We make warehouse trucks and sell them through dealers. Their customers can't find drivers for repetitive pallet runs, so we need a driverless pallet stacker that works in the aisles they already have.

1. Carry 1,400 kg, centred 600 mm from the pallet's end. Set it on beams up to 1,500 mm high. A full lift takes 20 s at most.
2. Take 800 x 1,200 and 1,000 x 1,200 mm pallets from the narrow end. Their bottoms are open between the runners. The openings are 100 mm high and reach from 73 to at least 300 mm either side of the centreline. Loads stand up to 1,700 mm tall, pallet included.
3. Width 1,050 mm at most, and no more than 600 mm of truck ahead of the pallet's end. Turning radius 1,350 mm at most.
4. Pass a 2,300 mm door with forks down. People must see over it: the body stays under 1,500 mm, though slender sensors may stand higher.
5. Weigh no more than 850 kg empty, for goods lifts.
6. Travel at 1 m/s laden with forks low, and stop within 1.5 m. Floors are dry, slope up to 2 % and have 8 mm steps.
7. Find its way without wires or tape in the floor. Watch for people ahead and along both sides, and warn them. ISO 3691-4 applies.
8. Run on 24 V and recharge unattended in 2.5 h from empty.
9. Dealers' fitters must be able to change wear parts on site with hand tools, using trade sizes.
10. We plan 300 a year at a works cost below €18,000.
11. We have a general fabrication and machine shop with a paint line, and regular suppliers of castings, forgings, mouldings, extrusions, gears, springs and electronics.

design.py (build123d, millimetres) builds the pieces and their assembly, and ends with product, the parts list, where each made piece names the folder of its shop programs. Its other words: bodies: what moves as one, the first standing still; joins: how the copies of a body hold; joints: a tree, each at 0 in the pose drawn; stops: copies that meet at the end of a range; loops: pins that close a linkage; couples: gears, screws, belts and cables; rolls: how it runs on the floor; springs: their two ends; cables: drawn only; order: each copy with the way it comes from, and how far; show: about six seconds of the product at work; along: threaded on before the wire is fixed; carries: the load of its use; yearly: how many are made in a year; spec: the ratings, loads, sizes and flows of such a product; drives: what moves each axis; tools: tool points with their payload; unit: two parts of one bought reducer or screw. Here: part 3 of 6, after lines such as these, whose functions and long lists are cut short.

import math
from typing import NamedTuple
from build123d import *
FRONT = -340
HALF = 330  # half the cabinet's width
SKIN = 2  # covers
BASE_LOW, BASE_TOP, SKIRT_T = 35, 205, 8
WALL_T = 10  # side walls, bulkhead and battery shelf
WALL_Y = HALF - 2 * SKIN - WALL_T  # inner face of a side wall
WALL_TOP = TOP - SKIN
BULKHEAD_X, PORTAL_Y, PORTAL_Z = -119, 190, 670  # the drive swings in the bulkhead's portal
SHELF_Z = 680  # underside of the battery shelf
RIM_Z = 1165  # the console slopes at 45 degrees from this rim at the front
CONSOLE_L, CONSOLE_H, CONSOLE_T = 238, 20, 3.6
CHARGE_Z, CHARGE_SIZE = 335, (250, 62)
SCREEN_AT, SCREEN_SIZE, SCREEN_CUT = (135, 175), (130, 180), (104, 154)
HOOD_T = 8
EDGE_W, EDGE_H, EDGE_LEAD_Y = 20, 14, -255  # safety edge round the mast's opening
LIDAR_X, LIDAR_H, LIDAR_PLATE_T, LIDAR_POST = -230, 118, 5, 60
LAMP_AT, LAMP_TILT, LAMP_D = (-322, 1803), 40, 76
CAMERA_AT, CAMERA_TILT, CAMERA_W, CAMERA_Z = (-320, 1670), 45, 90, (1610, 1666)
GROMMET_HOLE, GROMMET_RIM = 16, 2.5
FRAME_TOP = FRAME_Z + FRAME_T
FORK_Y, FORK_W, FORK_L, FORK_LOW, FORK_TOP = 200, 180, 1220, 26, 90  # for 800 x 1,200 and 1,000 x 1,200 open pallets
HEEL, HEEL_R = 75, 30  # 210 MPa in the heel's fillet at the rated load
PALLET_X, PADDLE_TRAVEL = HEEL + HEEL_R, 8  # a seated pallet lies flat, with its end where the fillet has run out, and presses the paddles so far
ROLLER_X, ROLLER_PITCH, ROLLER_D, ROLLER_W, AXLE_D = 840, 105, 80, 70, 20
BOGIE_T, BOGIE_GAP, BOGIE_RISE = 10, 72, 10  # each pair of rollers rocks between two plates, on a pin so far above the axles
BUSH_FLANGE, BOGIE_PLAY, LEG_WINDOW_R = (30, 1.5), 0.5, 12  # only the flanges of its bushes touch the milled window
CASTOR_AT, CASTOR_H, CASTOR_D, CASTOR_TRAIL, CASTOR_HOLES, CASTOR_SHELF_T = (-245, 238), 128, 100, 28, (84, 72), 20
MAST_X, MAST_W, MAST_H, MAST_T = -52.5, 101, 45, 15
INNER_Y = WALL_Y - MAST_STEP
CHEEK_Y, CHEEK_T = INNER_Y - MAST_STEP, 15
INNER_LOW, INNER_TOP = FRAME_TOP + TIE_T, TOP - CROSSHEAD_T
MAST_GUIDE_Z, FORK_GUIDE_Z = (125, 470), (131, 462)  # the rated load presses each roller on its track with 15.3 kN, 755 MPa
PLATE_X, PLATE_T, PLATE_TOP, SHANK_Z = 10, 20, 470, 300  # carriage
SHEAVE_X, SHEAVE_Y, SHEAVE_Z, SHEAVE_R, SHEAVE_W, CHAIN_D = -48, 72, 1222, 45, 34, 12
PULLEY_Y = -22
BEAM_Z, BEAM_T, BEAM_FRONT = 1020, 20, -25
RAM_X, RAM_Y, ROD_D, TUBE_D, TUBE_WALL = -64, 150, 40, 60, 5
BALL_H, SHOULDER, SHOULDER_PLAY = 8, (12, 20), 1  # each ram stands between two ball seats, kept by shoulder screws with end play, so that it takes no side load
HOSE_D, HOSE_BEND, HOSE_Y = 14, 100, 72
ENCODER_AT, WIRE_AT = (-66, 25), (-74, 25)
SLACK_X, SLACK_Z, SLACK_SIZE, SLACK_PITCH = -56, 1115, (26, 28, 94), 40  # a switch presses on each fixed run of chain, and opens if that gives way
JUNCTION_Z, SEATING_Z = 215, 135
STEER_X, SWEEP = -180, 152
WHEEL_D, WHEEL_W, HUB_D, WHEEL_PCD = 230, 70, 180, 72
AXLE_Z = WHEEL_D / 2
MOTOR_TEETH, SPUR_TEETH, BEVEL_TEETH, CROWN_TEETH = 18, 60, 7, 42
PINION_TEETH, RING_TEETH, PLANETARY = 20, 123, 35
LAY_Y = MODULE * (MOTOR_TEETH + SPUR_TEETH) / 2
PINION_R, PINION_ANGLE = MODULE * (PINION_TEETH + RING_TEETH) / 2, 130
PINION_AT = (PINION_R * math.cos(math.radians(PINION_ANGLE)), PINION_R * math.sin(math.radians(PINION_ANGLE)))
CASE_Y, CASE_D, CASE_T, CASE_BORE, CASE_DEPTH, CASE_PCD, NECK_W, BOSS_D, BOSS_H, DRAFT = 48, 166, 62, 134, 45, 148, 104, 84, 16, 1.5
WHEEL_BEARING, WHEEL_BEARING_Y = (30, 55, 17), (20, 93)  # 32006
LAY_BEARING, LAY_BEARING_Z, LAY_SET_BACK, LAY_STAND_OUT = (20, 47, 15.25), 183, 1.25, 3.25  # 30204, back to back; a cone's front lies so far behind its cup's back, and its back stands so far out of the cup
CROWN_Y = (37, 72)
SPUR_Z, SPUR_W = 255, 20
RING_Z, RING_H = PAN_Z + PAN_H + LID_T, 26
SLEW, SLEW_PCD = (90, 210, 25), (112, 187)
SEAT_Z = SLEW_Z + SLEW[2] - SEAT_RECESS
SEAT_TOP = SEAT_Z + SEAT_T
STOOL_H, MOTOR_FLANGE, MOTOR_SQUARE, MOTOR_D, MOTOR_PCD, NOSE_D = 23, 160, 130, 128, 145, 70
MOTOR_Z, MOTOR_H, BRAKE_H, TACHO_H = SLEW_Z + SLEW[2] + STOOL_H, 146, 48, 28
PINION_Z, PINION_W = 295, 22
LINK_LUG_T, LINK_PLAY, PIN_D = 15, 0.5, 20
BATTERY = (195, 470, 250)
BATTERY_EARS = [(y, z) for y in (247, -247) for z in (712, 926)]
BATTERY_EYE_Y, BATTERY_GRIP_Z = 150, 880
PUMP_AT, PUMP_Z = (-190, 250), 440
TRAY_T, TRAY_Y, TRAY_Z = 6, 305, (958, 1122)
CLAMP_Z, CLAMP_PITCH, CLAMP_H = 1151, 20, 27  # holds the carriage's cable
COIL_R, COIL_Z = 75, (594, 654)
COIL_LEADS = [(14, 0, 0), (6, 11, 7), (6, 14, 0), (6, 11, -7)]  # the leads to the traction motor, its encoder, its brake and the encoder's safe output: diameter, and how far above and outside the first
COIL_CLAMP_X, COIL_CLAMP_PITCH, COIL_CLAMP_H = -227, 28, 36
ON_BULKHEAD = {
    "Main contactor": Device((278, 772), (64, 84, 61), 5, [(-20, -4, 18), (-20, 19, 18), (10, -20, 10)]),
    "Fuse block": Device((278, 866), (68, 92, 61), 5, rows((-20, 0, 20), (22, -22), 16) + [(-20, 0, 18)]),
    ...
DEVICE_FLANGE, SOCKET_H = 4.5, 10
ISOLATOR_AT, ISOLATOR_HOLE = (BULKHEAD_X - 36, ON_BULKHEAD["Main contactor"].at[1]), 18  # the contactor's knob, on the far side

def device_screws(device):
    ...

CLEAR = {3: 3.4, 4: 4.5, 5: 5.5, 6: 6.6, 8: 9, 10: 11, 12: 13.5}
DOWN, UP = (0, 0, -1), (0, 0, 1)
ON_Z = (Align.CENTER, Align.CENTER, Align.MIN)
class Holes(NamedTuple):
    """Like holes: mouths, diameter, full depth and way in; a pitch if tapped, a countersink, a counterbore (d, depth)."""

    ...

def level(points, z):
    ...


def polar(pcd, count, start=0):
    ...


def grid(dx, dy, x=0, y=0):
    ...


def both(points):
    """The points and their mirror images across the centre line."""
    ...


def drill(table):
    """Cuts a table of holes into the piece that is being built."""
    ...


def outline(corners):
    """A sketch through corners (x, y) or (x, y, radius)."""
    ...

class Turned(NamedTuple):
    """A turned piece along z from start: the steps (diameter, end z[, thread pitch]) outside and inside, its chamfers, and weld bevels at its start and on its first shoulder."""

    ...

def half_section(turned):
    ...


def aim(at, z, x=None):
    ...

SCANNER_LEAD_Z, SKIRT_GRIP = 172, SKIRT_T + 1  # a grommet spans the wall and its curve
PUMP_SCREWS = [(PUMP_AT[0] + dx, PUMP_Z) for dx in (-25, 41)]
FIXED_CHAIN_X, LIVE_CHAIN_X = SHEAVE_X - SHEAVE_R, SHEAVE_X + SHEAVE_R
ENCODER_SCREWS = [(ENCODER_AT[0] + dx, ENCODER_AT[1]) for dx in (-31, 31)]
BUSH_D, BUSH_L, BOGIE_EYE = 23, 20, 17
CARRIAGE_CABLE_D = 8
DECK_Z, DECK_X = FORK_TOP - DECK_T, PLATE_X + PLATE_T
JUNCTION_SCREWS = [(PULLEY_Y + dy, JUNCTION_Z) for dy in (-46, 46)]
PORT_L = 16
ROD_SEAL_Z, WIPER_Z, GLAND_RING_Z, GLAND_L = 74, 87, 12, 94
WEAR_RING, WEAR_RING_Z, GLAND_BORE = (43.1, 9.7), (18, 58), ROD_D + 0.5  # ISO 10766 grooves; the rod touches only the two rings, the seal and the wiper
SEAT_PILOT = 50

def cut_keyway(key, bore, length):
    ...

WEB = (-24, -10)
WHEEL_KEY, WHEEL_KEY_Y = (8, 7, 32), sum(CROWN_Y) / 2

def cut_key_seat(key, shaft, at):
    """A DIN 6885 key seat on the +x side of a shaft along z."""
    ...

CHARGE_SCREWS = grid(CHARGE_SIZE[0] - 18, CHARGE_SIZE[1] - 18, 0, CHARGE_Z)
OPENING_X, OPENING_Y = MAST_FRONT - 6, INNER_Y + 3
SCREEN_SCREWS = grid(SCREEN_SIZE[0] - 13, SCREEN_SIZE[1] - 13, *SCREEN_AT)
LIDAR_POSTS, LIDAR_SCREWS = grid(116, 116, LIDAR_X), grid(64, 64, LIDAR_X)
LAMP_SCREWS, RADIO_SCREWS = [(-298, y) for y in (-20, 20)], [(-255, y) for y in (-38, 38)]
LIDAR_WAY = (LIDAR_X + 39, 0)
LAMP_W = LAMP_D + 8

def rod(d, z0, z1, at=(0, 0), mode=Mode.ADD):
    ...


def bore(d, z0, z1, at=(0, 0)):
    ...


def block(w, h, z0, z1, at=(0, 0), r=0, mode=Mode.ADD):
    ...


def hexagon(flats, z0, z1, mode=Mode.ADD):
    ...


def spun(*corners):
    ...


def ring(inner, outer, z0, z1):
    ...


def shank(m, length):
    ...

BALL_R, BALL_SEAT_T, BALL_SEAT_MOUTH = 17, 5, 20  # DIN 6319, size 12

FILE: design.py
def make_ball_seat():  # form D, a cone of 120 degrees
    return spun((7.1, 0), (12, 0), (12, BALL_SEAT_T), (BALL_SEAT_MOUTH / 2, BALL_SEAT_T), (7.1, BALL_SEAT_T - (BALL_SEAT_MOUTH / 2 - 7.1) * math.tan(math.pi / 6)))


def make_ball_washer():  # form C, as it lies in the seat
    centre = BALL_SEAT_T - BALL_SEAT_MOUTH / 2 * math.tan(math.pi / 6) + BALL_R / math.cos(math.pi / 6)
    with BuildPart() as washer:
        add(ring(13, 24, 0, BALL_H))
        with Locations((0, 0, centre)):
            Sphere(BALL_R, mode=Mode.INTERSECT)
    return washer.part


def make_nut(m, flats, high):
    with BuildPart() as nut:
        hexagon(flats, 0, high)
        bore(m, 0, high)
    return nut.part


def make_dowel(d, length):  # ISO 2338
    return spun((0, 0), (0.4 * d, 0), (d / 2, 0.1 * d), (d / 2, length - 0.1 * d), (0.4 * d, length), (0, length))


def make_spring_pin(d, length):  # ISO 8752, as it sits in its hole
    wall, lead = d / 5, d / 5
    with BuildPart() as pin:
        add(spun((d / 2 - wall, 0), (d / 2 - 0.3, 0), (d / 2, lead), (d / 2, length - lead), (d / 2 - 0.3, length), (d / 2 - wall, length)))
        Box(d, 0.5, length, align=(Align.MIN, Align.CENTER, Align.MIN), mode=Mode.SUBTRACT)
    return pin.part


def make_key(width, height, length):  # DIN 6885 A
    with BuildPart() as key:
        with BuildSketch():
            SlotOverall(length, width)
        extrude(amount=height)
    return key.part


def make_o_ring(inner, cord):
    with BuildPart() as seal:
        Torus((inner + cord) / 2, cord / 2)
    return seal.part


def make_shaft_nut(m, outer, high):  # DIN 981
    with BuildPart() as nut:
        add(ring(m, outer, 0, high))
        with PolarLocations(outer / 2, 4):
            Box(4, 4, high, align=ON_Z, mode=Mode.SUBTRACT)
    return nut.part


def make_standoff(m, flats, length, stud):
    with BuildPart() as post:
        hexagon(flats, 0, length)
        rod(m, -stud, 0)
        bore(m, length - min(2.4 * m, length - 1.5), length)
    return post.part


def race(size):
    return size[0] + 0.32 * (size[1] - size[0])


def make_inner_ring(size):
    return ring(size[0], race(size), 0, size[2])


def make_outer_ring(size):
    return ring(race(size) + 0.1, size[1], 0, size[2])


def make_bogie_bush():
    """Its flange lies on z = 0."""
    (flange, t), r = BUSH_FLANGE, BUSH_D / 2
    return spun((PIN_D / 2, -BOGIE_T), (r - 0.2, -BOGIE_T), (r, 0.6 - BOGIE_T), (r, 0), (flange / 2, 0), (flange / 2, t), (PIN_D / 2, t, 0.9 * t))


def make_wear_ring():
    with BuildPart() as band:
        add(ring(ROD_D + 0.06, WEAR_RING[0], 0, WEAR_RING[1] - 0.2))
        Box(ROD_D, 3, WEAR_RING[1], align=(Align.MIN, Align.CENTER, Align.MIN), mode=Mode.SUBTRACT)  # the oil passes through its slit
    return band.part


def make_rod_wiper():
    """Its steel case fills the gland's open recess, and its lip stands out."""
    r, case = ROD_D / 2, GLAND_L - WIPER_Z
    return spun((r + 1.5, 0), (r + 5, 0), (r + 5, case), (r + 3, case), (r + 0.6, case + 3), (r, case + 3), (r + 1.5, case - 2))


def make_slewing_outer():
    track = (sum(SLEW[:2]) - 5) / 4
    with BuildPart() as outer:
        add(spun((track + 0.25, 0), (SLEW[1] / 2, 0), (SLEW[1] / 2, SLEW[2] - 1), (SLEW[1] / 2 - 1, SLEW[2]), (track + 0.25, SLEW[2]), (track + 0.25, 19.5), (track + 7.25, 12.5), (track + 0.25, 5.5)))
        drill([Holes(level(polar(SLEW_PCD[1], 12, 15), 0), CLEAR[8], SLEW[2], UP, cbore=(14, 8.6))])
    return outer.part


def make_slewing_inner():
    track = (sum(SLEW[:2]) - 5) / 4
    with BuildPart() as inner:
        add(spun((SLEW[0] / 2, 0), (track - 0.25, 0), (track - 0.25, 5.5), (track + 0.15, 5.5), (track + 7.15, 12.5), (track + 0.15, 19.5), (track - 0.25, 19.5), (track - 0.25, SLEW[2]), (SLEW[0] / 2, SLEW[2])))
        drill([Holes(level(polar(SLEW_PCD[0], 12), 0), 8, SLEW[2], UP)])
    return inner.part


# ================================================================ catalogue units
CIRCLIPS = {16: (1, 3.7, 2.2, 1.7, 3.4, 15.2, 3.3), 20: (1.2, 4, 2.6, 2, 4, 19, 3.6), 30: (1.5, 5, 3.5, 2, 4, 28.6, 4.2)}  # DIN 471


def make_circlip(shaft):
    t, lug, band, hole, wide, groove, gap = CIRCLIPS[shaft]
    inner, across = groove / 2, gap / 2 + wide / 2
    with BuildPart() as clip:
        with BuildSketch() as flat:
            with Locations((0, 0.2 * band)):
                Circle(inner + 0.8 * band)  # off centre: the ring thins towards its lugs
            with Locations((-across, -0.6 * inner), (across, -0.6 * inner)):
                Rectangle(wide, inner + lug, align=(Align.CENTER, Align.MAX))
            Circle(inner + lug, mode=Mode.INTERSECT)
            Circle(inner, mode=Mode.SUBTRACT)
            Rectangle(gap, inner + 2 * lug, align=(Align.CENTER, Align.MAX), mode=Mode.SUBTRACT)
            fillet(flat.vertices(), 0.15 * band)
            down = math.sqrt((inner + lug - hole) ** 2 - across**2)
            with Locations((-across, -down), (across, -down)):
                Circle(hole / 2, mode=Mode.SUBTRACT)  # for the pliers
        extrude(amount=t)
    return clip.part


class Taper(NamedTuple):
    """A taper roller bearing: widths of cone and cup, its rollers, the angles of raceway and rollers, the cones' apex and the way from there to a roller."""

    size: tuple
    cone: float
    cup: float
    roller: float
    count: int
    angle: float
    lean: float
    apex: float
    slant: float


TAPER_30204 = Taper(LAY_BEARING, 14, 12, 6.3, 14, 13.134, 11.067, -77.809, 87.262)
TAPER_32006 = Taper(WHEEL_BEARING, 17, 13, 5.9, 19, 15.996, 14.064, -76.837, 87.448)


def make_taper_cup(b):
    """Its back lies on z = 0."""
    slope = math.tan(math.radians(b.angle))
    with BuildPart() as cup:
        Cylinder(b.size[1] / 2, b.cup, align=ON_Z)
        fillet(cup.edges().filter_by(GeomType.CIRCLE).sort_by(Axis.Z)[0], 1)
        Cone(0.04 - b.apex * slope, 0.04 + (b.cup - b.apex) * slope, b.cup, align=ON_Z, mode=Mode.SUBTRACT)
    return cup.part


def make_taper_cone(b):
    """Inner ring, rollers and cage; its back lies on z = the bearing's width."""
    inner, outer, wide = b.size
    half = math.radians(b.angle - b.lean)  # the roller's own taper
    slope, long = math.tan(math.radians(b.lean) - half), 0.68 * b.cone
    low, high = wide - 0.87 * b.cone, wide - 0.19 * b.cone  # the raceway lies between two ribs
    r_low, r_high = (low - b.apex) * slope + 0.05, (high - b.apex) * slope + 0.05
    cage, flare = (inner + outer) / 4 + 0.2 * b.roller, 0.41 * b.cone * math.tan(math.radians(b.lean))
    with BuildPart() as cone:
        with Locations((0, 0, (low + high) / 2)):
            Cone(cage - flare, cage + flare, 0.82 * b.cone)
            Cone(cage - flare - 0.12 * b.roller, cage + flare - 0.12 * b.roller, 0.82 * b.cone, mode=Mode.SUBTRACT)
        with Locations(*[Rot(0, 0, 360 * k / b.count) * Pos(0, 0, b.apex) * Rot(0, b.lean, 0) * Pos(0, 0, b.slant) for k in range(b.count)]):
            Cone((b.slant - long / 2) * math.tan(half), (b.slant + long / 2) * math.tan(half), long)
        with BuildSketch(Plane.XZ):
            Polygon((inner / 2, wide - b.cone), (r_low + 0.12 * b.roller, wide - b.cone), (r_low + 0.12 * b.roller, low), (r_low, low), (r_high, high),
                    (r_high + 0.35 * b.roller, high), (r_high + 0.35 * b.roller, wide), (inner / 2, wide), align=None)
        revolve(axis=Axis.Z)
        fillet(cone.edges().filter_by(GeomType.CIRCLE).group_by(Axis.Z)[-1].sort_by(SortBy.RADIUS)[0], 1)
    return cone.part


BORE_CLIP_T = 2  # ring thickness
BORE_CLIP_LUG = 7.3  # height of the lugs, across the ring
BORE_CLIP_B = 5.5  # ring's width opposite the gap
BORE_CLIP_HOLE = 2.5  # plier holes
BORE_CLIP_GROOVE = 65  # groove diameter
BORE_CLIP_GAP = 8.1  # gap between the lugs, fitted


def make_sheave_circlip():
    outer = BORE_CLIP_GROOVE / 2  # it presses on the groove's floor
    reach, across = outer - BORE_CLIP_LUG + BORE_CLIP_HOLE, BORE_CLIP_GAP / 2 + BORE_CLIP_HOLE  # a plier hole from the middle of the ring, and of the gap
    turn = math.asin(across / reach)
    with BuildPart() as ring:
        with BuildSketch() as flat:
            Circle(outer + BORE_CLIP_B)
            with Locations((0, -0.2 * BORE_CLIP_B)):
                Circle(outer - 0.8 * BORE_CLIP_B, mode=Mode.SUBTRACT)  # off centre: the ring thins towards its lugs
            with Locations(Location((0, 0, 0), (0, 0, math.degrees(turn)))):
                with Locations((-BORE_CLIP_GAP / 4, -outer)):
                    Rectangle(2 * BORE_CLIP_HOLE + BORE_CLIP_GAP / 2, 2 * BORE_CLIP_LUG)
            mirror(about=Plane.YZ)
            Circle(outer, mode=Mode.INTERSECT)
            Rectangle(BORE_CLIP_GAP, 2 * outer, align=(Align.CENTER, Align.MAX), mode=Mode.SUBTRACT)
            fillet(flat.vertices(), 0.2 * BORE_CLIP_B)
            with Locations(*[(side * across, -reach * math.cos(turn)) for side in (-1, 1)]):
                Circle(BORE_CLIP_HOLE / 2, mode=Mode.SUBTRACT)  # for the pliers
        extrude(amount=BORE_CLIP_T)
    return ring.part


ROD_SEAL_ID = 40  # rod diameter
ROD_SEAL_OD = 50  # groove diameter
ROD_SEAL_H = 7  # height of the seal
ROD_SEAL_LIP = 0.4  # each lip is drawn free, so far into what it presses on


def make_rod_seal():
    r, w = ROD_SEAL_ID / 2, (ROD_SEAL_OD - ROD_SEAL_ID) / 2
    m = r + w / 2
    with BuildPart() as seal:
        with BuildSketch(Plane.XZ):
            with BuildLine():  # heel, outer lip, the open U, inner lip; the flanks stand back behind the lips
                Polyline((m, 0.55 * ROD_SEAL_H), (m - 0.2 * w, ROD_SEAL_H), (r + 0.12 * w, ROD_SEAL_H), (r - ROD_SEAL_LIP, 0.82 * ROD_SEAL_H), (r + 0.05 * w, 0.4 * ROD_SEAL_H), (r + 0.02 * w, 0.06 * ROD_SEAL_H), (r + 0.07 * w, 0),
                         (r + 0.93 * w, 0), (r + 0.98 * w, 0.06 * ROD_SEAL_H), (r + 0.95 * w, 0.4 * ROD_SEAL_H), (r + w + ROD_SEAL_LIP, 0.82 * ROD_SEAL_H), (r + 0.88 * w, ROD_SEAL_H), (m + 0.2 * w, ROD_SEAL_H), (m, 0.55 * ROD_SEAL_H))
            make_face()
            fillet(vertices().sort_by(lambda v: abs(v.X - m) + abs(v.Z - 0.55 * ROD_SEAL_H))[0], 0.1 * w)
        revolve(axis=Axis.Z)
    return seal.part


HUB_SEAL_D = 35  # shaft diameter
HUB_SEAL_OD = 52  # outer diameter, of the housing's bore
HUB_SEAL_W = 7  # width
HUB_SEAL_DUST = 0  # dust lips: 0 for type A, 1 for type AS


def make_hub_seal():
    r, h, w = HUB_SEAL_D / 2, (HUB_SEAL_OD - HUB_SEAL_D) / 2, HUB_SEAL_W  # h is the room between shaft and housing
    ring = [(0.93, 0), (1, 0.1), (1, 0.9), (0.93, 1), (0.76, 1), (0.72, 0.95), (0.72, 0.28)]
    # the lip touches the shaft at 0.72 of the width: steep (45 deg) on the oil side, shallow (25 deg) on the air side
    lip = [(0.3, 0.28), (0.25, 0.42), (0.3, 0.56), (0.3, 0.76), (0.36, 0.8), (0.36, 0.88), (0.3, 0.95), (0.23, 0.95), (0, 0.72), (0.205, 0.28), (0.22, 0)]
    with BuildPart() as seal:
        with BuildSketch(Plane.XZ):
            with BuildLine():
                Polyline(*[(r + a * h, b * w) for a, b in ring], *[(r + a * w, b * w) for a, b in lip], close=True)
            make_face()
            with Locations((r + 0.34 * w, 0.66 * w)):
                Circle(0.07 * w)  # the garter spring, in its groove, a little to the air side of the edge
            if HUB_SEAL_DUST:
                with BuildLine():
                    Polyline(*[(r + a * w, b * w) for a, b in [(0.25, 0.02), (0.25, 0.2), (0, 0.1), (0, 0.04)]], close=True)
                make_face()
        revolve(axis=Axis.Z)
    return seal.part


STOP_D = 22  # threaded body in the hole
STOP_COLLAR = 29.5  # collar diameter
STOP_COLLAR_H = 11  # collar height
STOP_HEAD = 40  # mushroom head diameter
STOP_HEAD_H = 19  # head height
STOP_RISE = 39  # head's top above the panel, without a key
STOP_TRAVEL = 5  # travel to the latch
STOP_KEY_D = 0  # lock barrel in the head, 0 for twist release
STOP_PANEL = 2  # panel thickness that it is drawn for
STOP_MAX_PANEL = 5  # thickest panel
STOP_NUT = 29  # fixing ring diameter
STOP_NUT_H = 6  # fixing ring height
STOP_DEEP = 47  # depth behind the panel's front, without solder tabs
STOP_BLOCK_W = 10  # width of one contact block
STOP_BLOCK_L = 38  # length of the contact blocks
STOP_BLOCKS = 2  # contact blocks side by side
STOP_SCREW = 5.5  # head of a terminal screw, turned from behind (0: solder tabs)
STOP_TERM_W = 0  # solder tab's width (0: screw terminals)
STOP_TERM_T = 0  # solder tab's thickness
STOP_TERM_L = 0  # solder tab's length


def make_stop_barrel():
    with BuildPart() as body:
        Cylinder(STOP_COLLAR / 2, STOP_COLLAR_H, align=(Align.CENTER, Align.CENTER, Align.MIN))
        fillet(body.edges().group_by(Axis.Z)[-1], 1.2)
        Cylinder(STOP_D / 2, STOP_MAX_PANEL + STOP_NUT_H + 2, rotation=(180, 0, 0), align=(Align.CENTER, Align.CENTER, Align.MIN))
        with Locations((0, 0, STOP_COLLAR_H)):
            Cylinder(0.41 * STOP_D + 0.15, 2 * STOP_TRAVEL + 2, mode=Mode.SUBTRACT)  # the head's stem slides here
    return body.part


def make_stop_head():
    with BuildPart() as head:
        with Locations((0, 0, STOP_RISE - STOP_HEAD_H / 2)):
            Cylinder(STOP_HEAD / 2, STOP_HEAD_H)
        fillet(head.edges().group_by(Axis.Z)[-1], 0.5 * STOP_HEAD_H)
        fillet(head.edges().group_by(Axis.Z)[0], 1.5)
        with Locations((0, 0, STOP_COLLAR_H - 0.8)):
            Cylinder(0.41 * STOP_D, STOP_RISE - STOP_COLLAR_H - 2, align=(Align.CENTER, Align.CENTER, Align.MIN))
        if STOP_KEY_D:
            with Locations((0, 0, STOP_RISE - 1)):
                Cylinder(STOP_KEY_D / 2, 5, align=(Align.CENTER, Align.CENTER, Align.MIN))
            with Locations((0, 0, STOP_RISE + 4)):
                Box(2, 0.55 * STOP_KEY_D, 6, mode=Mode.SUBTRACT)  # keyway
        else:
            with BuildSketch(Plane.XY.offset(STOP_RISE)):  # arrows that show the way to turn
                for a in (0, 120, 240):
                    SlotArc(CenterArc((0, 0), 0.19 * STOP_HEAD, a, 60), 0.035 * STOP_HEAD)
                    with Locations(Location((0.19 * STOP_HEAD * math.cos(math.radians(a)), 0.19 * STOP_HEAD * math.sin(math.radians(a)), 0), (0, 0, a + 30))):
                        RegularPolygon(0.07 * STOP_HEAD, 3)
            extrude(amount=-0.7, mode=Mode.SUBTRACT)
    return head.part


def make_stop_nut():
    with BuildPart() as nut:
        with Locations((0, 0, -STOP_PANEL - STOP_NUT_H / 2)):
            Cylinder(STOP_NUT / 2, STOP_NUT_H)
            with PolarLocations(STOP_NUT / 2, 12):
                Cylinder(0.05 * STOP_NUT, STOP_NUT_H, mode=Mode.SUBTRACT)
            Cylinder(STOP_D / 2, STOP_NUT_H, mode=Mode.SUBTRACT)
    return nut.part


def make_stop_contacts():
    top = -STOP_MAX_PANEL - STOP_NUT_H - 2
    with BuildPart() as contacts:
        with Locations((0, 0, top - 3)):
            Box(STOP_COLLAR, STOP_COLLAR, 6)  # coupling on the body's end
        fillet(contacts.edges().filter_by(Axis.Z), 2)
        with Locations((0, 0, (top - 6 - STOP_DEEP) / 2)):
            with GridLocations(STOP_BLOCK_W, 0, STOP_BLOCKS, 1):
                Box(STOP_BLOCK_W - 0.3, STOP_BLOCK_L, STOP_DEEP + top - 6)
        if STOP_SCREW:
            with GridLocations(STOP_BLOCK_W, STOP_BLOCK_L, STOP_BLOCKS, 2):
                with Locations((0, 0, 8 - STOP_DEEP)):
                    Box(4.5, 12, 4.5, mode=Mode.SUBTRACT)  # the wire goes in at the block's end
            with GridLocations(STOP_BLOCK_W, STOP_BLOCK_L - 10, STOP_BLOCKS, 2):
                with Locations((0, 0, -STOP_DEEP)):
                    Cylinder(STOP_SCREW / 2 + 0.5, 6, mode=Mode.SUBTRACT)
                with Locations((0, 0, 2.2 - STOP_DEEP)):
                    Cylinder(STOP_SCREW / 2, 2.4)  # terminal screw, sunk
                with Locations((0, 0, 1 - STOP_DEEP)):
                    Box(STOP_SCREW, 1, 1.6, mode=Mode.SUBTRACT)
        else:
            with Locations((0, 0, -STOP_DEEP - STOP_TERM_L / 2)):
                with GridLocations(STOP_BLOCK_W, STOP_BLOCK_L - 1.6 * STOP_TERM_W, STOP_BLOCKS, 2):
                    Box(STOP_TERM_W, STOP_TERM_T, STOP_TERM_L)
    return contacts.part


BUTTON_BEZEL = 29.5  # bezel diameter
BUTTON_BEZEL_H = 11  # bezel height
BUTTON_THREAD = 22  # barrel thread, major diameter
BUTTON_BUTTON = 22.5  # button diameter
BUTTON_RAISE = 0  # button's top above the bezel
BUTTON_TRAVEL = 4  # button travel
BUTTON_PANEL = 2  # panel thickness for which the nut is drawn
BUTTON_BLOCKS = [-10, 0]  # x of each contact block's middle
BUTTON_BLOCK_L = 40  # contact block length, along y
BUTTON_DEPTH = 52  # depth behind the panel's front


def make_button_barrel():
    with BuildPart() as barrel:
        with Locations((0, 0, BUTTON_BEZEL_H / 2)):
            Cylinder(BUTTON_BEZEL / 2, BUTTON_BEZEL_H)
        chamfer(barrel.edges().sort_by(Axis.Z)[-1], 2.2)
        with Locations((0, 0, -9)):
            Cylinder(BUTTON_THREAD / 2, 18)
        with Locations((0, 0, 1)):
            Cylinder(BUTTON_BUTTON / 2 + 0.15, 20, align=(Align.CENTER, Align.CENTER, Align.MIN), mode=Mode.SUBTRACT)
        with Locations((0, BUTTON_THREAD / 2, -0.8)):
            Box(3, 2.4, 1.6)  # key for the notch in the panel
    return barrel.part


def make_button_cap():
    with BuildPart() as button:
        with Locations((0, 0, 1.2 + BUTTON_TRAVEL)):
            Cylinder(BUTTON_BUTTON / 2, BUTTON_BEZEL_H + BUTTON_RAISE - 1.2 - BUTTON_TRAVEL, align=(Align.CENTER, Align.CENTER, Align.MIN))
        fillet(button.edges().sort_by(Axis.Z)[-1], 0.8)
    return button.part


def make_button_nut():
    with BuildPart() as nut:
        with BuildSketch(Plane.XY.offset(-BUTTON_PANEL)):
            Circle(14)
            with PolarLocations(14, 12):
                Circle(1, mode=Mode.SUBTRACT)  # grips for the ring spanner
            Circle(BUTTON_THREAD / 2 + 0.05, mode=Mode.SUBTRACT)
        extrude(amount=-5)
    return nut.part


def make_button_contacts():
    with BuildPart() as blocks:
        with BuildSketch(Plane.XY.offset(-14)):
            RectangleRounded(30, BUTTON_BLOCK_L, 2)  # collar that clips on the barrel
        extrude(amount=-10)
        with Locations((0, 0, -14)):
            Cylinder(BUTTON_THREAD / 2 + 0.05, 8, mode=Mode.SUBTRACT)
        with Locations(*[(x, 0, -12 - BUTTON_DEPTH / 2) for x in BUTTON_BLOCKS]):
            Box(9.6, BUTTON_BLOCK_L - 2, BUTTON_DEPTH - 24)
        with Locations(*[(x, s * (BUTTON_BLOCK_L / 2 - 6), -BUTTON_DEPTH) for x in BUTTON_BLOCKS for s in (-1, 1)]):
            Cylinder(3.3, 8, mode=Mode.SUBTRACT)  # terminal screws
        with Locations(*[(x, s * (BUTTON_BLOCK_L / 2 - 6), -BUTTON_DEPTH + 3) for x in BUTTON_BLOCKS for s in (-1, 1)]):
            Cylinder(2.8, 2.4)
            Box(6, 0.8, 1.2, align=(Align.CENTER, Align.CENTER, Align.MAX), mode=Mode.SUBTRACT)
    return blocks.part


KEY_BEZEL = 30  # bezel diameter
KEY_RIM = 9  # bezel height above the panel
KEY_FACE = 19  # diameter of the turning part in the bezel
KEY_TALL = 42  # highest point above the panel
KEY_DRAWN = 45
KEY_PANEL = 2  # panel thickness that the nut is drawn for
KEY_BLOCKS = 2  # contact blocks, side by side
KEY_DEPTH = 45  # depth behind the panel's front, without wires


def make_key_barrel():
    with BuildPart() as head:
        with Locations((0, 0, KEY_RIM / 2)):
            Cylinder(KEY_BEZEL / 2, KEY_RIM)
        chamfer(head.edges().group_by(Axis.Z)[-1], 1.5)
        with Locations((0, 0, -8)):
            Cylinder(11, 16)  # M22 barrel through the panel
        with Locations((0, 11.5, -0.4 * KEY_PANEL)):
            Box(3, 2.4, 0.8 * KEY_PANEL)  # lug that sits in the hole's notch
        with Locations((0, 0, KEY_RIM / 2 + 1)):
            Cylinder(KEY_FACE / 2 + 0.15, KEY_RIM - 2, mode=Mode.SUBTRACT)  # pocket for the turning part
        with Locations((0, 0, -9)):
            Cylinder(8, 14, mode=Mode.SUBTRACT)
    return head.part

def make_key_nut():
    with BuildPart() as nut:
        with Locations((0, 0, -KEY_PANEL - 2.5)):
            Cylinder(14.3, 5)
            Cylinder(11, 5, mode=Mode.SUBTRACT)
            with PolarLocations(14.6, 12):
                Cylinder(1.2, 5, mode=Mode.SUBTRACT)  # grips for the ring spanner
    return nut.part


def make_key_lock():
    with BuildPart() as lock:
        with Locations((0, 0, KEY_RIM / 2 + 1.75)):
            Cylinder(KEY_FACE / 2, KEY_RIM - 0.5)
        chamfer(lock.edges().group_by(Axis.Z)[-1], 0.6)
        with Locations((0, 0, (KEY_RIM + KEY_TALL) / 2 - 6)):
            Box(2, 8, KEY_TALL - KEY_RIM - 12)  # the key's blade
        with BuildSketch(Plane.YZ):
            with Locations((0, KEY_TALL - 10)):
                RectangleRounded(24, 20, 7)
            with Locations((0, KEY_TALL - 5)):
                Circle(2.5, mode=Mode.SUBTRACT)  # for a key ring
        extrude(amount=1, both=True)
    return lock.part.rotate(Axis.Z, KEY_DRAWN)


def make_key_contacts():
    deep = KEY_DEPTH - 20
    with BuildPart() as block:
        with Locations((0, 0, -16)):
            Box(30, 34, 8)  # carrier, clamped on the barrel
        with Locations((0, 0, -14)):
            Cylinder(11.05, 4, mode=Mode.SUBTRACT)
        with Locations((0, 0, -20 - deep / 2)):
            with GridLocations(20, 1, KEY_BLOCKS, 1):
                Box(9.8, 40, deep)
        with Locations((0, 0, -KEY_DEPTH)):
            with GridLocations(20, 30, KEY_BLOCKS, 2):
                Cylinder(3.3, 8, mode=Mode.SUBTRACT)
        with Locations((0, 0, -KEY_DEPTH + 3)):
            with GridLocations(20, 30, KEY_BLOCKS, 2):
                Cylinder(2.9, 2)  # terminal screws
                with Locations((0, 0, -1)):
                    Box(5, 0.8, 1.2, mode=Mode.SUBTRACT)
        with Locations((0, 0, -KEY_DEPTH + 8)):
            with GridLocations(20, 40, KEY_BLOCKS, 2):
                Box(5, 8, 4, mode=Mode.SUBTRACT)  # wire entries
    return block.part


# ================================================================ bought drive parts
CROWN_R, BEVEL_R, BEVEL_FACE = 1.5 * CROWN_TEETH, 1.5 * BEVEL_TEETH, 18
CROWN_KEY, LAY_KEY, MOTOR_KEY, STEER_KEY = WHEEL_KEY, (6, 6, 25), (5, 5, 16), (6, 6, 20)
LAY_TOP = SPUR_Z + SPUR_W


def make_crown_wheel():
    inner = CROWN_R - BEVEL_FACE
    cone = lambda r: LAY_Y - r * BEVEL_R / CROWN_R - 0.3
    with BuildPart() as crown:
        add(spun((15, CROWN_Y[0]), (23, CROWN_Y[0]), (23, 58.5), (CROWN_R, 58.5), (CROWN_R, cone(CROWN_R)), (inner, cone(inner)), (inner, 66), (23, 66), (23, CROWN_Y[1]), (15, CROWN_Y[1])))
        cut_keyway(CROWN_KEY[0], WHEEL_BEARING[0], CROWN_Y[1])
    return crown.part


def make_bevel_pinion():
    low, high, collar = AXLE_Z + CROWN_R - BEVEL_FACE, AXLE_Z + CROWN_R, LAY_BEARING_Z
    with BuildPart() as pinion:
        add(spun((0, low), ((low - AXLE_Z) * BEVEL_R / CROWN_R, low), (BEVEL_R, high), (BEVEL_R, high + 1), (13.5, high + 2), (13.5, collar), (10, collar), (10, LAY_TOP + 6), (0, LAY_TOP + 6)))
        cut_key_seat(LAY_KEY, LAY_BEARING[0], LAY_TOP - 17)
    return pinion.part


WHEEL_HUB = Turned(-WHEEL_W / 2, [(HUB_D, WHEEL_W / 2)], [(156, WEB[0]), (40, WEB[1]), (156, WHEEL_W / 2)], 1)
WHEEL_HUB_HOLES = [Holes(level(polar(WHEEL_PCD, 5), WEB[0]), CLEAR[10], WEB[1] - WEB[0], UP)]


def make_wheel_hub():
    with BuildPart() as hub:
        revolve(half_section(WHEEL_HUB), Axis.Z)
        drill(WHEEL_HUB_HOLES)
    return hub.part


def make_drive_tyre():
    return spun((HUB_D / 2, -WHEEL_W / 2), (WHEEL_D / 2, -WHEEL_W / 2, 6), (WHEEL_D / 2, WHEEL_W / 2, 6), (HUB_D / 2, WHEEL_W / 2))


NOSE_Z_LOW, BRAKE_Z = RING_Z + 2, MOTOR_Z + MOTOR_H
TACHO_Z = BRAKE_Z + BRAKE_H
MOTOR_GLAND = (-80, 0, BRAKE_Z)


def make_traction_stator():
    with BuildPart() as stator:
        add(spun((0, NOSE_Z_LOW), (NOSE_D / 2 - 1, NOSE_Z_LOW), (NOSE_D / 2 - 0.02, NOSE_Z_LOW + 1), (NOSE_D / 2 - 0.02, MOTOR_Z), (MOTOR_FLANGE / 2, MOTOR_Z), (MOTOR_FLANGE / 2, MOTOR_Z + 12),
                 (MOTOR_D / 2, MOTOR_Z + 12), (MOTOR_D / 2, BRAKE_Z), (0, BRAKE_Z)))
        block(MOTOR_SQUARE, MOTOR_SQUARE, NOSE_Z_LOW, BRAKE_Z, mode=Mode.INTERSECT)  # its flange is square
        block(36, 50, BRAKE_Z - 70, BRAKE_Z, (-72, 0), 5)  # terminal box
        bore(22.1, NOSE_Z_LOW, BRAKE_Z)
        bore(71, MOTOR_Z + 24, BRAKE_Z - 16)
        drill([Holes(level(polar(MOTOR_PCD, 4, 45), MOTOR_Z + 12), CLEAR[6], 12)])
    return stator.part


def make_traction_rotor():
    with BuildPart() as rotor:
        rod(16, SPUR_Z - 3, SPUR_Z + PINION_W)
        rod(22, SPUR_Z + PINION_W, BRAKE_Z)
        rod(70, MOTOR_Z + 25, BRAKE_Z - 17)
        rod(19, BRAKE_Z, BRAKE_Z + 24)
        rod(10, BRAKE_Z + 24, TACHO_Z + 18)
        add(ring(15.2, 17, SPUR_Z - 1.1, SPUR_Z), mode=Mode.SUBTRACT)
        cut_key_seat(MOTOR_KEY, 16, SPUR_Z + PINION_W / 2)
    return rotor.part


def make_brake_coil():
    return spun((52, BRAKE_Z), (64, BRAKE_Z), (64, TACHO_Z, 3), (6, TACHO_Z), (6, BRAKE_Z + 26), (19, BRAKE_Z + 26), (19, BRAKE_Z + 9.4), (52, BRAKE_Z + 9.4))


def make_brake_disc():
    return spun((9.5, BRAKE_Z + 0.2), (50, BRAKE_Z + 0.2), (50, BRAKE_Z + 9.2), (17, BRAKE_Z + 9.2), (17, BRAKE_Z + 20), (9.5, BRAKE_Z + 20))


def make_traction_encoder():
    return spun((5.1, TACHO_Z), (29, TACHO_Z), (29, TACHO_Z + TACHO_H, 3), (0, TACHO_Z + TACHO_H), (0, TACHO_Z + 20), (5.1, TACHO_Z + 20))


GEARBOX_TOP, SERVO_TOP = SEAT_TOP + 100, SEAT_TOP + 192


def make_steering_gearbox():
    with BuildPart() as gearbox:
        block(80, 80, SEAT_TOP, SEAT_TOP + 10, r=6)
        rod(SEAT_PILOT - 0.03, SEAT_Z - 8, SEAT_TOP)
        rod(70, SEAT_TOP + 10, GEARBOX_TOP)
        bore(26.1, SEAT_Z - 8, SEAT_TOP + 20)
        bore(56, SEAT_TOP + 20, GEARBOX_TOP - 12)
        bore(14.2, GEARBOX_TOP - 12, GEARBOX_TOP)
        drill([Holes(level(grid(64, 64), SEAT_TOP + 10), CLEAR[6], 10)])
    return gearbox.part


def make_steering_output():
    with BuildPart() as shaft:
        rod(20, PINION_Z - 3.2, PINION_Z + PINION_W)
        rod(26, PINION_Z + PINION_W, SEAT_TOP + 20.2)
        rod(55, SEAT_TOP + 20.2, GEARBOX_TOP - 13)  # planet carrier
        bore(15, GEARBOX_TOP - 41, GEARBOX_TOP - 13)
        add(ring(19, 21, PINION_Z - 1.3, PINION_Z), mode=Mode.SUBTRACT)
        cut_key_seat(STEER_KEY, 20, PINION_Z + PINION_W / 2)
    return shaft.part


def make_steering_stator():
    with BuildPart() as stator:
        block(60, 60, GEARBOX_TOP, SERVO_TOP, r=8)
        bore(14.1, GEARBOX_TOP, SERVO_TOP)
        bore(33, GEARBOX_TOP + 12, SERVO_TOP - 12)
    return stator.part


def make_steering_rotor():
    with BuildPart() as rotor:
        rod(14, GEARBOX_TOP - 40, SERVO_TOP + 8)
        rod(32, GEARBOX_TOP + 13, SERVO_TOP - 13)
    return rotor.part


SERVO_PLUGS = [(x, y, SERVO_TOP + 34) for x, y in ((-12, 0), (12, 0), (-12, -20))]  # motor, encoder and its safe output


def make_steering_encoder():
    with BuildPart() as encoder:
        block(58, 58, SERVO_TOP, SERVO_TOP + 24, r=8)
        bore(16, SERVO_TOP, SERVO_TOP + 10)
        for x, y, z in SERVO_PLUGS:
            rod(15, z - SOCKET_H, z, (x, y))
    return encoder.part


def make_oil_plug():  # DIN 906 M12 x 1.5: it seals in its thread, so the casting needs no spot face
    with BuildPart() as plug:
        rod(12, -10, 0)
        hexagon(6, -5, 0, Mode.SUBTRACT)
    return plug.part


def make_breather():
    with BuildPart() as breather:
        rod(8, -8, 1)
        hexagon(11, 1, 6)
        rod(10, 6, 12)
    return breather.part


CASTOR_AXLE = (-CASTOR_TRAIL, 0, CASTOR_D / 2 - CASTOR_H)


def make_castor_plate():
    with BuildPart() as plate:
        block(CASTOR_HOLES[0] + 22, CASTOR_HOLES[1] + 22, -6, 0, r=9)
        rod(74, -13, -6)
        rod(20, -19, -13)
        drill([Holes(level(grid(*CASTOR_HOLES), 0), CLEAR[8], 6)])
    return plate.part


def make_castor_fork():
    x, _, z = CASTOR_AXLE
    with BuildPart() as fork:
        rod(74, -23, -13.05)
        bore(20.1, -19.1, -13)
        for y in (-21, 26):
            extrude(Plane.XZ.offset(-y) * outline([(22, -22), (-23, -22), (x - 20, z - 14, 10), (x + 12, z - 14, 10)]), 5)
        with Locations(Plane((x, 0, z), z_dir=(0, 1, 0))):
            Cylinder(7.5, 54)
    return fork.part


def make_castor_wheel():
    return spun((7.55, -20.5), (16, -20.5), (16, -12), (36, -12), (36, -20), (CASTOR_D / 2, -20, 5), (CASTOR_D / 2, 20, 5), (36, 20), (36, 12), (16, 12), (16, 20.5), (7.55, 20.5))


def make_load_roller():
    w = ROLLER_W / 2
    return spun((14.05, -w), (ROLLER_D / 2, -w, 3), (ROLLER_D / 2, w, 3), (14.05, w))


def make_roller_sleeve():
    return ring(AXLE_D, 28, -BOGIE_GAP / 2, BOGIE_GAP / 2)


# ================================================================ bought hydraulic parts and chain ends
PUMP_BLOCK, PUMP_TOP = (124, 2 * (WALL_Y - PUMP_AT[1]), 60), 655
PORT_FACE = -PUMP_BLOCK[1] / 2
PUMP_PORTS = [((25, PORT_FACE - 18, PUMP_Z - 19), Vector(101, -90, 0).normalized()), ((50, PORT_FACE - 18, PUMP_Z + 24), Vector(0, 0, 1))]  # the mouths of its two adjustable elbows, and the way that they point
PUMP_STUDS = [(-78, 6, 632), (-78, 36, 632), (-92, 21, 632)]


def make_pump_block():
    with BuildPart() as pump:
        block(*PUMP_BLOCK[:2], PUMP_Z - 30, PUMP_Z + 30, r=3)
        for mouth, out in PUMP_PORTS:
            knee = Vector(mouth) - out * 14
            with Locations(Plane((knee.X, PORT_FACE, knee.Z), z_dir=(0, -1, 0))):
                Cylinder(10, PORT_FACE - knee.Y + 10 * out.Z, align=ON_Z)
            with Locations(Plane(knee, z_dir=out)):
                Cylinder(8, 14, align=ON_Z)
        with Locations(Plane((-PUMP_BLOCK[0] / 2, -20, PUMP_Z), z_dir=(-1, 0, 0))):
            Cylinder(19, 55, align=ON_Z)  # proportional lowering valve
        with Locations(Plane((-PUMP_BLOCK[0] / 2, 26, PUMP_Z), z_dir=(-1, 0, 0))):
            Cylinder(11, 24, align=ON_Z)  # relief valve
        drill([Holes([(x - PUMP_AT[0], PUMP_BLOCK[1] / 2, z) for x, z in PUMP_SCREWS], 10, 26, (0, -1, 0))])
    return pump.part


def make_pump_motor():
    with BuildPart() as motor:
        add(spun((0, PUMP_Z + 30), (57, PUMP_Z + 30), (57, PUMP_TOP, 8), (0, PUMP_TOP)))
        block(52, 56, 555, 622, (-74, 21), 6)  # its contactor
        for x, y, z in PUMP_STUDS:
            rod(14, 622, z, (x, y))
    return motor.part


def make_oil_tank():
    """It holds 3.9 l to its mark, and the rams draw 2. The filler stands clear of the valves."""
    plan = lambda wall: outline([(66 - wall, wall - 63, 16 - wall), (66 - wall, 63 - wall, 16 - wall), (wall - 135, 63 - wall, 60 - wall), (wall - 135, wall - 63, 16 - wall)])
    low, high = BASE_TOP + 8, PUMP_Z - 30
    with BuildPart() as tank:
        extrude(Pos(0, 0, low) * plan(0), high - low)
        extrude(Pos(0, 0, low + 3) * plan(3), high - low - 6, mode=Mode.SUBTRACT)
        rod(32, high, high + 22, (-108, 26))  # filler and breather
    return tank.part


VALVE_OUT = (0, -30, RAM_Y - TUBE_D / 2 - PORT_L - HOSE_Y)


def make_burst_valve():
    with BuildPart() as valve:
        rod(14, -12, 0)
        hexagon(22, 0, 20)
        block(22, 22, 20, 43, r=3)
        with Locations(Plane(VALVE_OUT, z_dir=(0, 1, 0))):
            Cylinder(10, 20, align=ON_Z)
    return valve.part


def make_bleed_valve():
    with BuildPart() as valve:
        rod(8, -8, 1)
        hexagon(11, 1, 8)
        rod(6, 8, 16)
    return valve.part


ANCHOR_TOP = 50


def make_chain_anchor():
    with BuildPart() as anchor:
        rod(12, -40, 20)
        block(14, 20, 20, ANCHOR_TOP, r=2)
    return anchor.part


# ================================================================ bought electrics
def make_device(device):
    w, h, deep = device.size
    with BuildPart() as case:
        block(w, h, 0, DEVICE_FLANGE, r=3)
        block(w, h - 26, DEVICE_FLANGE, deep, r=4)
        for u, v, d in device.sockets:
            rod(d, deep, deep + SOCKET_H, (u, v))
        drill([Holes(level(device_screws(device), DEVICE_FLANGE), CLEAR[device.m], DEVICE_FLANGE)])
    return case.part


CONTACTOR = ON_BULKHEAD["Main contactor"]
CONTACTOR_SIDE = CONTACTOR.at[0] + CONTACTOR.size[0] / 2
PLUNGER = [(depth - CONTACTOR.size[0] / 2, 0, BULKHEAD_X - ISOLATOR_AT[0]) for depth in (0, 14)]


def make_main_contactor():
    with BuildPart() as contactor:
        add(make_device(CONTACTOR))
        drill([Holes(PLUNGER[:1], 8, 14, (1, 0, 0))])
    return contactor.part


def make_isolator_knob():
    """Pushed in, it parts the contactor's contacts, and stays there."""
    neck = HALF + 12 - CONTACTOR_SIDE
    return spun(*shank(8, 11), (4, 0), (6, 0), (6, neck), (20, neck + 4), (20, neck + 16, 8), (0, neck + 16))


def make_safety_edge():
    """A hollow rubber strip on three sides of the mast's opening: a hand that the crosshead comes down on presses it."""
    end, front, side = -3 * SKIN, OPENING_X - EDGE_W, OPENING_Y + EDGE_W
    plan = lambda wall: outline(both([(OPENING_X - wall, OPENING_Y + wall, 5 + wall), (end - wall, OPENING_Y + wall), (end - wall, side - wall), (front + wall, side - wall, 12 - wall)]))
    with BuildPart() as edge:
        extrude(plan(0), EDGE_H)
        fillet(edge.edges().group_by(Axis.Z)[-1], 3)
        extrude(Pos(0, 0, 3) * plan(3), EDGE_H - 6, mode=Mode.SUBTRACT)
    return edge.part


BATTERY_Z = SHELF_Z + WALL_T
BATTERY_TOP = BATTERY_Z + BATTERY[2]
BATTERY_PLUGS = [(-292, 195), (-262, 195), (-266, -70), (-266, -110), (-262, -205), (-296, -205)]  # plus and minus of the load and of the charge; the control supply and CAN; the enable line


def make_battery():
    with BuildPart() as battery:
        block(*BATTERY[:2], BATTERY_Z, BATTERY_TOP, (BULKHEAD_X - BATTERY[0] / 2, 0), 6)
        for x, y in BATTERY_PLUGS:
            block(24, 36, BATTERY_TOP, BATTERY_TOP + 24, (x, y), 3)
        for y in (BATTERY_EYE_Y, -BATTERY_EYE_Y):
            with Locations(Plane((BULKHEAD_X - BATTERY[0] / 2, y, BATTERY_TOP + 14), z_dir=(1, 0, 0))):
                Torus(14, 4)  # lifting eye, over its centre of mass
            with Locations((BULKHEAD_X - BATTERY[0], y, BATTERY_GRIP_Z)):
                Box(26, 110, 32, align=(Align.MIN, Align.CENTER, Align.CENTER), mode=Mode.SUBTRACT)  # recessed handle
                with Locations((4, 0, 16)):
                    Box(22, 110, 20, align=(Align.MIN, Align.CENTER, Align.MIN), mode=Mode.SUBTRACT)
        with Locations(*[(BULKHEAD_X - 2, y - math.copysign(5, y), z) for y, z in BATTERY_EARS]):
            Box(4, 32, 24)
        drill([Holes([(BULKHEAD_X - 4, y, z) for y, z in BATTERY_EARS], CLEAR[8], 4, (1, 0, 0))])
    return battery.part


def make_barrel_sensor(m, length):
    """Its face lies on z = 0 and looks down."""
    return spun((0, 0), (m / 2, 0), (m / 2, length - 6), (m / 2 - 1.5, length - 6), (m / 2 - 1.5, length), (0, length))


ENCODER_H = 52


def make_height_encoder():
    with BuildPart() as encoder:
        block(72, 36, 0, 4, r=3)
        block(50, 36, 4, ENCODER_H - 6, r=6)
        rod(8, ENCODER_H - 6, ENCODER_H, (WIRE_AT[0] - ENCODER_AT[0], 0))
        rod(10, ENCODER_H - 6, ENCODER_H, (12, -9))
        drill([Holes([(x - ENCODER_AT[0], 0, 4) for x, _ in ENCODER_SCREWS], CLEAR[4], 4)])
    return encoder.part


def make_wire_end():
    with BuildPart() as end:
        rod(5, 0, 9)
        hexagon(8, -12, 0)
    return end.part


def make_slack_switch():
    """It stands on z = 0 and looks toward -x."""
    deep, wide, high = SLACK_SIZE
    with BuildPart() as switch:
        block(deep, SLACK_PITCH + 12, 0, 4, r=3)
        block(deep, wide, 4, high, r=3)
        with Locations(Plane((-deep / 2, 0, SLACK_Z - BEAM_Z - BEAM_T), z_dir=(-1, 0, 0))):
            Cylinder(8, 6, align=ON_Z)
        drill([Holes([(0, s * SLACK_PITCH / 2, 4) for s in (-1, 1)], CLEAR[4], 4)])
    return switch.part


def make_slack_plunger():
    """The taut chain holds it in; its spring pushes a slack one 8 aside, with 30 N."""
    face = SLACK_X - SLACK_SIZE[0] / 2 - 6 - FIXED_CHAIN_X - CHAIN_D / 2
    with BuildPart() as plunger:
        rod(10, 0, face - 5)
        block(24, 20, face - 5, face, r=4)
    return plunger.part


def make_junction_box():
    with BuildPart() as box:
        block(104, 44, 0, 4, r=3)
        block(76, 60, 0, 24, r=5)
        drill([Holes([(y - PULLEY_Y, 0, 4) for y, _ in JUNCTION_SCREWS], CLEAR[4], 4)])
    return box.part


def make_seating_switch():
    with BuildPart() as switch:
        block(80, 30, 0, 4, r=3)
        block(56, 70, 0, HEEL - DECK_X, r=4)
        drill([Holes([(u, 0, 4) for u in (-34, 34)], CLEAR[4], 4)])
    return switch.part


def make_seating_paddle():
    """It reaches down to 6 over the deck, to meet the pallet's boards."""
    face = PALLET_X + PADDLE_TRAVEL - DECK_X
    with BuildPart() as paddle:
        rod(16, HEEL - DECK_X, face - 3)
        block(54, 2 * (SEATING_Z - FORK_TOP - 6), face - 3, face, r=6)
    return paddle.part


SCANNER_SIZE, SCANNER_BODY, SCANNER_OPTIC = 102, 70, 62


def make_scanner_body():
    """It hangs from z = 0 and looks toward +x."""
    with BuildPart() as body:
        block(SCANNER_SIZE, SCANNER_SIZE, -SCANNER_BODY, 0, r=14)
        with Locations((SCANNER_SIZE / 2, 0, -42)):
            Box(2, 44, 24, mode=Mode.SUBTRACT)  # display
        with Locations(Plane((-SCANNER_SIZE / 2, 0, SCANNER_LEAD_Z - BASE_TOP + HOOD_T), z_dir=(-1, 0, 0))):
            Cylinder(6, SOCKET_H, align=ON_Z)  # its fixed lead leaves here, and is plugged in inside the cabinet
        drill([Holes(level(polar(100, 4, 45), 0), 5, 12)])
    return body.part


def make_scanner_optic():
    low = -SCANNER_BODY - SCANNER_OPTIC
    return spun((0, -SCANNER_BODY), (36, -SCANNER_BODY), (45, low + 12), (47, low + 12), (47, low, 4), (0, low))


LIDAR_BODY = 42


def make_lidar_body():
    with BuildPart() as body:
        block(106, 106, 0, LIDAR_BODY, r=14)
        rod(80, LIDAR_BODY, 60)
        rod(16, -14, 0, (LIDAR_WAY[0] - LIDAR_X, 0))
        drill([Holes([(x - LIDAR_X, y, 0) for x, y in LIDAR_SCREWS], 5, 10, UP)])
    return body.part


def make_lidar_optic():
    return spun((0, 60), (33, 60), (30, LIDAR_H - 5), (0, LIDAR_H - 5))


def make_lidar_cap():
    return spun((0, LIDAR_H - 5), (34, LIDAR_H - 5), (34, LIDAR_H, 2), (0, LIDAR_H))


def make_radio():
    with BuildPart() as radio:
        block(40, 88, 0, 4, r=3)
        block(64, 60, 0, 30, r=4)
        drill([Holes([(0, y, 4) for _, y in RADIO_SCREWS], CLEAR[4], 4)])
    return radio.part


def make_grommet(hole, wall, bore):
    r, seat, rim = bore / 2, hole / 2, hole / 2 + GROMMET_RIM
    return spun((r, -4), (seat - 0.5, -4), (seat + 1, 0), (seat, 0), (seat, wall), (rim, wall), (rim, wall + 3, 2), (r, wall + 3))


def make_cable_clamp():  # DIN 3015 on its base plate
    with BuildPart() as clamp:
        block(37, 30, 0, CLAMP_H, r=4)
        drill([Holes([(s * CLAMP_PITCH / 2, 0, CLAMP_H) for s in (-1, 1)], CLEAR[6], CLAMP_H), Holes([(0, 15, FIXED_CHAIN_X - BULKHEAD_X - WALL_T)], CARRIAGE_CABLE_D, 30, (0, -1, 0))])
    return clamp.part


def make_coil_clamp():
    """It hangs from z = 0."""
    with BuildPart() as clamp:
        block(14, COIL_CLAMP_PITCH + 12, -COIL_CLAMP_H, 0, r=2)
        drill([Holes([(0, s * COIL_CLAMP_PITCH / 2, 0) for s in (-1, 1)], CLEAR[5], COIL_CLAMP_H), *(Holes([(-7, -out, COIL_Z[1] + rise - SHELF_Z)], d, 14, (1, 0, 0)) for d, rise, out in COIL_LEADS)])
    return clamp.part


def make_spot_lamp():
    """It shines along +z."""
    with BuildPart() as lamp:
        add(spun((0, -31), (26, -31, 5), (LAMP_D / 2, 8, 30), (LAMP_D / 2, 34, 1.5), (33, 34), (33, 28), (0, 28)))
        with Locations(Plane.XZ):
            Cylinder(9, LAMP_W)
        drill([Holes([(0, s * LAMP_W / 2, 0)], 5, 12, (0, -s, 0)) for s in (1, -1)])
    return lamp.part


def make_spot_lens():
    return spun((0, 28), (33, 28), (33, 32), (16, 36, 40), (0, 36))


def make_depth_camera():
    """It looks along +z."""
    with BuildPart() as camera:
        extrude(Plane.XZ * outline([(u * 35, v * 15, 6) for u, v in ((-1, -1), (1, -1), (1, 1), (-1, 1))]), CAMERA_W / 2, both=True)
        block(40, 76, 14, 15, r=8, mode=Mode.SUBTRACT)
        drill([Holes([(0, s * CAMERA_W / 2, 0)], 5, 12, (0, -s, 0)) for s in (1, -1)])
    return camera.part


def make_camera_window():
    with BuildPart() as window:
        block(40, 76, 14, 15, r=8)
    return window.part


SCREEN_DEEP = 30


def make_screen_case():
    with BuildPart() as case:
        block(*SCREEN_SIZE, 0, 9, r=8)
        block(SCREEN_CUT[0] - 2, SCREEN_CUT[1] - 2, -SCREEN_DEEP, 0, r=6)
        block(92, 148, 8, 9, r=2, mode=Mode.SUBTRACT)
        drill([Holes([(u - SCREEN_AT[0], y - SCREEN_AT[1], 0) for u, y in SCREEN_SCREWS], 4, 7.5, UP)])
    return case.part


def make_screen_glass():
    with BuildPart() as glass:
        block(92, 148, 8, 9, r=2)
    return glass.part


def make_charge_block():
    with BuildPart() as insulator:
        block(*CHARGE_SIZE, 0, 6, r=8)
        block(92, 32, -18, 0, r=5)
        drill([Holes([(y, z - CHARGE_Z, 6) for y, z in CHARGE_SCREWS], CLEAR[4], 6)])
    return insulator.part


def make_charge_strip():
    with BuildPart() as strip:
        block(CHARGE_SIZE[0] - 36, 21, 0, 3, r=3)
    return strip.part


def make_pendant_socket():
    return spun((0, -20), (10, -20), (10, 0), (13, 0), (13, 3), (8, 3), (8, 9), (6, 9), (6, 1), (0, 1))


# ================================================================ where every copy sits
X, Y, Z = Vector(1, 0, 0), Vector(0, 1, 0), Vector(0, 0, 1)
FLIP = Rot(180, 0, 0)


def up(z):
    return Pos(0, 0, z)


def paired(z, t):
    """A level plate on the far side, and the same turned over on the near side."""
    return [up(z), up(z + t) * FLIP]


def sideways(y):
    """A plate drawn in x and z; its thickness runs from y toward -y."""
    return Location((0, y, 0), (90, 0, 0))


def across(x):
    """A plate drawn in y and z; its thickness runs from x toward +x."""
    return Plane.YZ.offset(x).location


def facing_front(x, y, z):
    return aim((x, y, z), -X, -Y)


def heads(places, holes, grip=0):
    """Screws for a line of a hole table: their heads bear so far before the holes' mouths."""
    return [place * aim(Vector(*p) - Vector(*holes.along) * grip, -Vector(*holes.along)) for place in places for p in holes.at]


def moved(places, z):
    return [place * up(z) for place in places]


def meshing(angle, teeth, own_teeth):
    """The turn of a gear that stands at that angle from its mate, whose first tooth is on +x."""
    return Rot(0, 0, angle + 180 + (angle * teeth / 360 % 1 + 0.5) * 360 / own_teeth)


def keyed(place, key, shaft, z):
    return place * aim((shaft / 2 - {5: 3, 6: 3.5, 8: 4}[key[0]], 0, z), X, Z)


STEER = Pos(STEER_X, 0, 0)
AXLE = Location((STEER_X, 0, AXLE_Z), (-90, 0, 0))
CASE = Location((STEER_X, CASE_Y, AXLE_Z), (90, 0, 0))
LAY = STEER * Pos(0, LAY_Y) * meshing(90, MOTOR_TEETH, SPUR_TEETH)
SERVO = STEER * Pos(*PINION_AT)
SERVO_SHAFT = SERVO * meshing(PINION_ANGLE, RING_TEETH, PINION_TEETH)
CONSOLE = aim((FRONT, 0, RIM_Z), Z - X, X + Z)
CONSOLE_FACE = CONSOLE * up(CONSOLE_H)
BULKHEAD, TRAY, CARRIAGE = across(BULKHEAD_X), across(BULKHEAD_X - TRAY_T), across(PLATE_X)
OUTER_CHANNELS = [Pos(MAST_X, -WALL_Y, FRAME_TOP), Pos(MAST_X, WALL_Y, WALL_TOP) * FLIP]
INNER_CHANNELS = [Pos(MAST_X, -INNER_Y, INNER_LOW), Pos(MAST_X, INNER_Y, INNER_LOW) * Rot(0, 0, 180)]
STUBS = [aim((MAST_X, s * y, z), Y * s, X) for y, levels in ((INNER_Y, MAST_GUIDE_Z), (CHEEK_Y, FORK_GUIDE_Z)) for s in (-1, 1) for z in levels]
SHEAVE_AXIS = aim((SHEAVE_X, 0, SHEAVE_Z), Y, X)
SHEAVES = [SHEAVE_AXIS * up(s * SHEAVE_Y - SHEAVE_W / 2) for s in (-1, 1)]
RAMS = [Pos(RAM_X, -RAM_Y), Pos(RAM_X, RAM_Y) * Rot(0, 0, 180)]
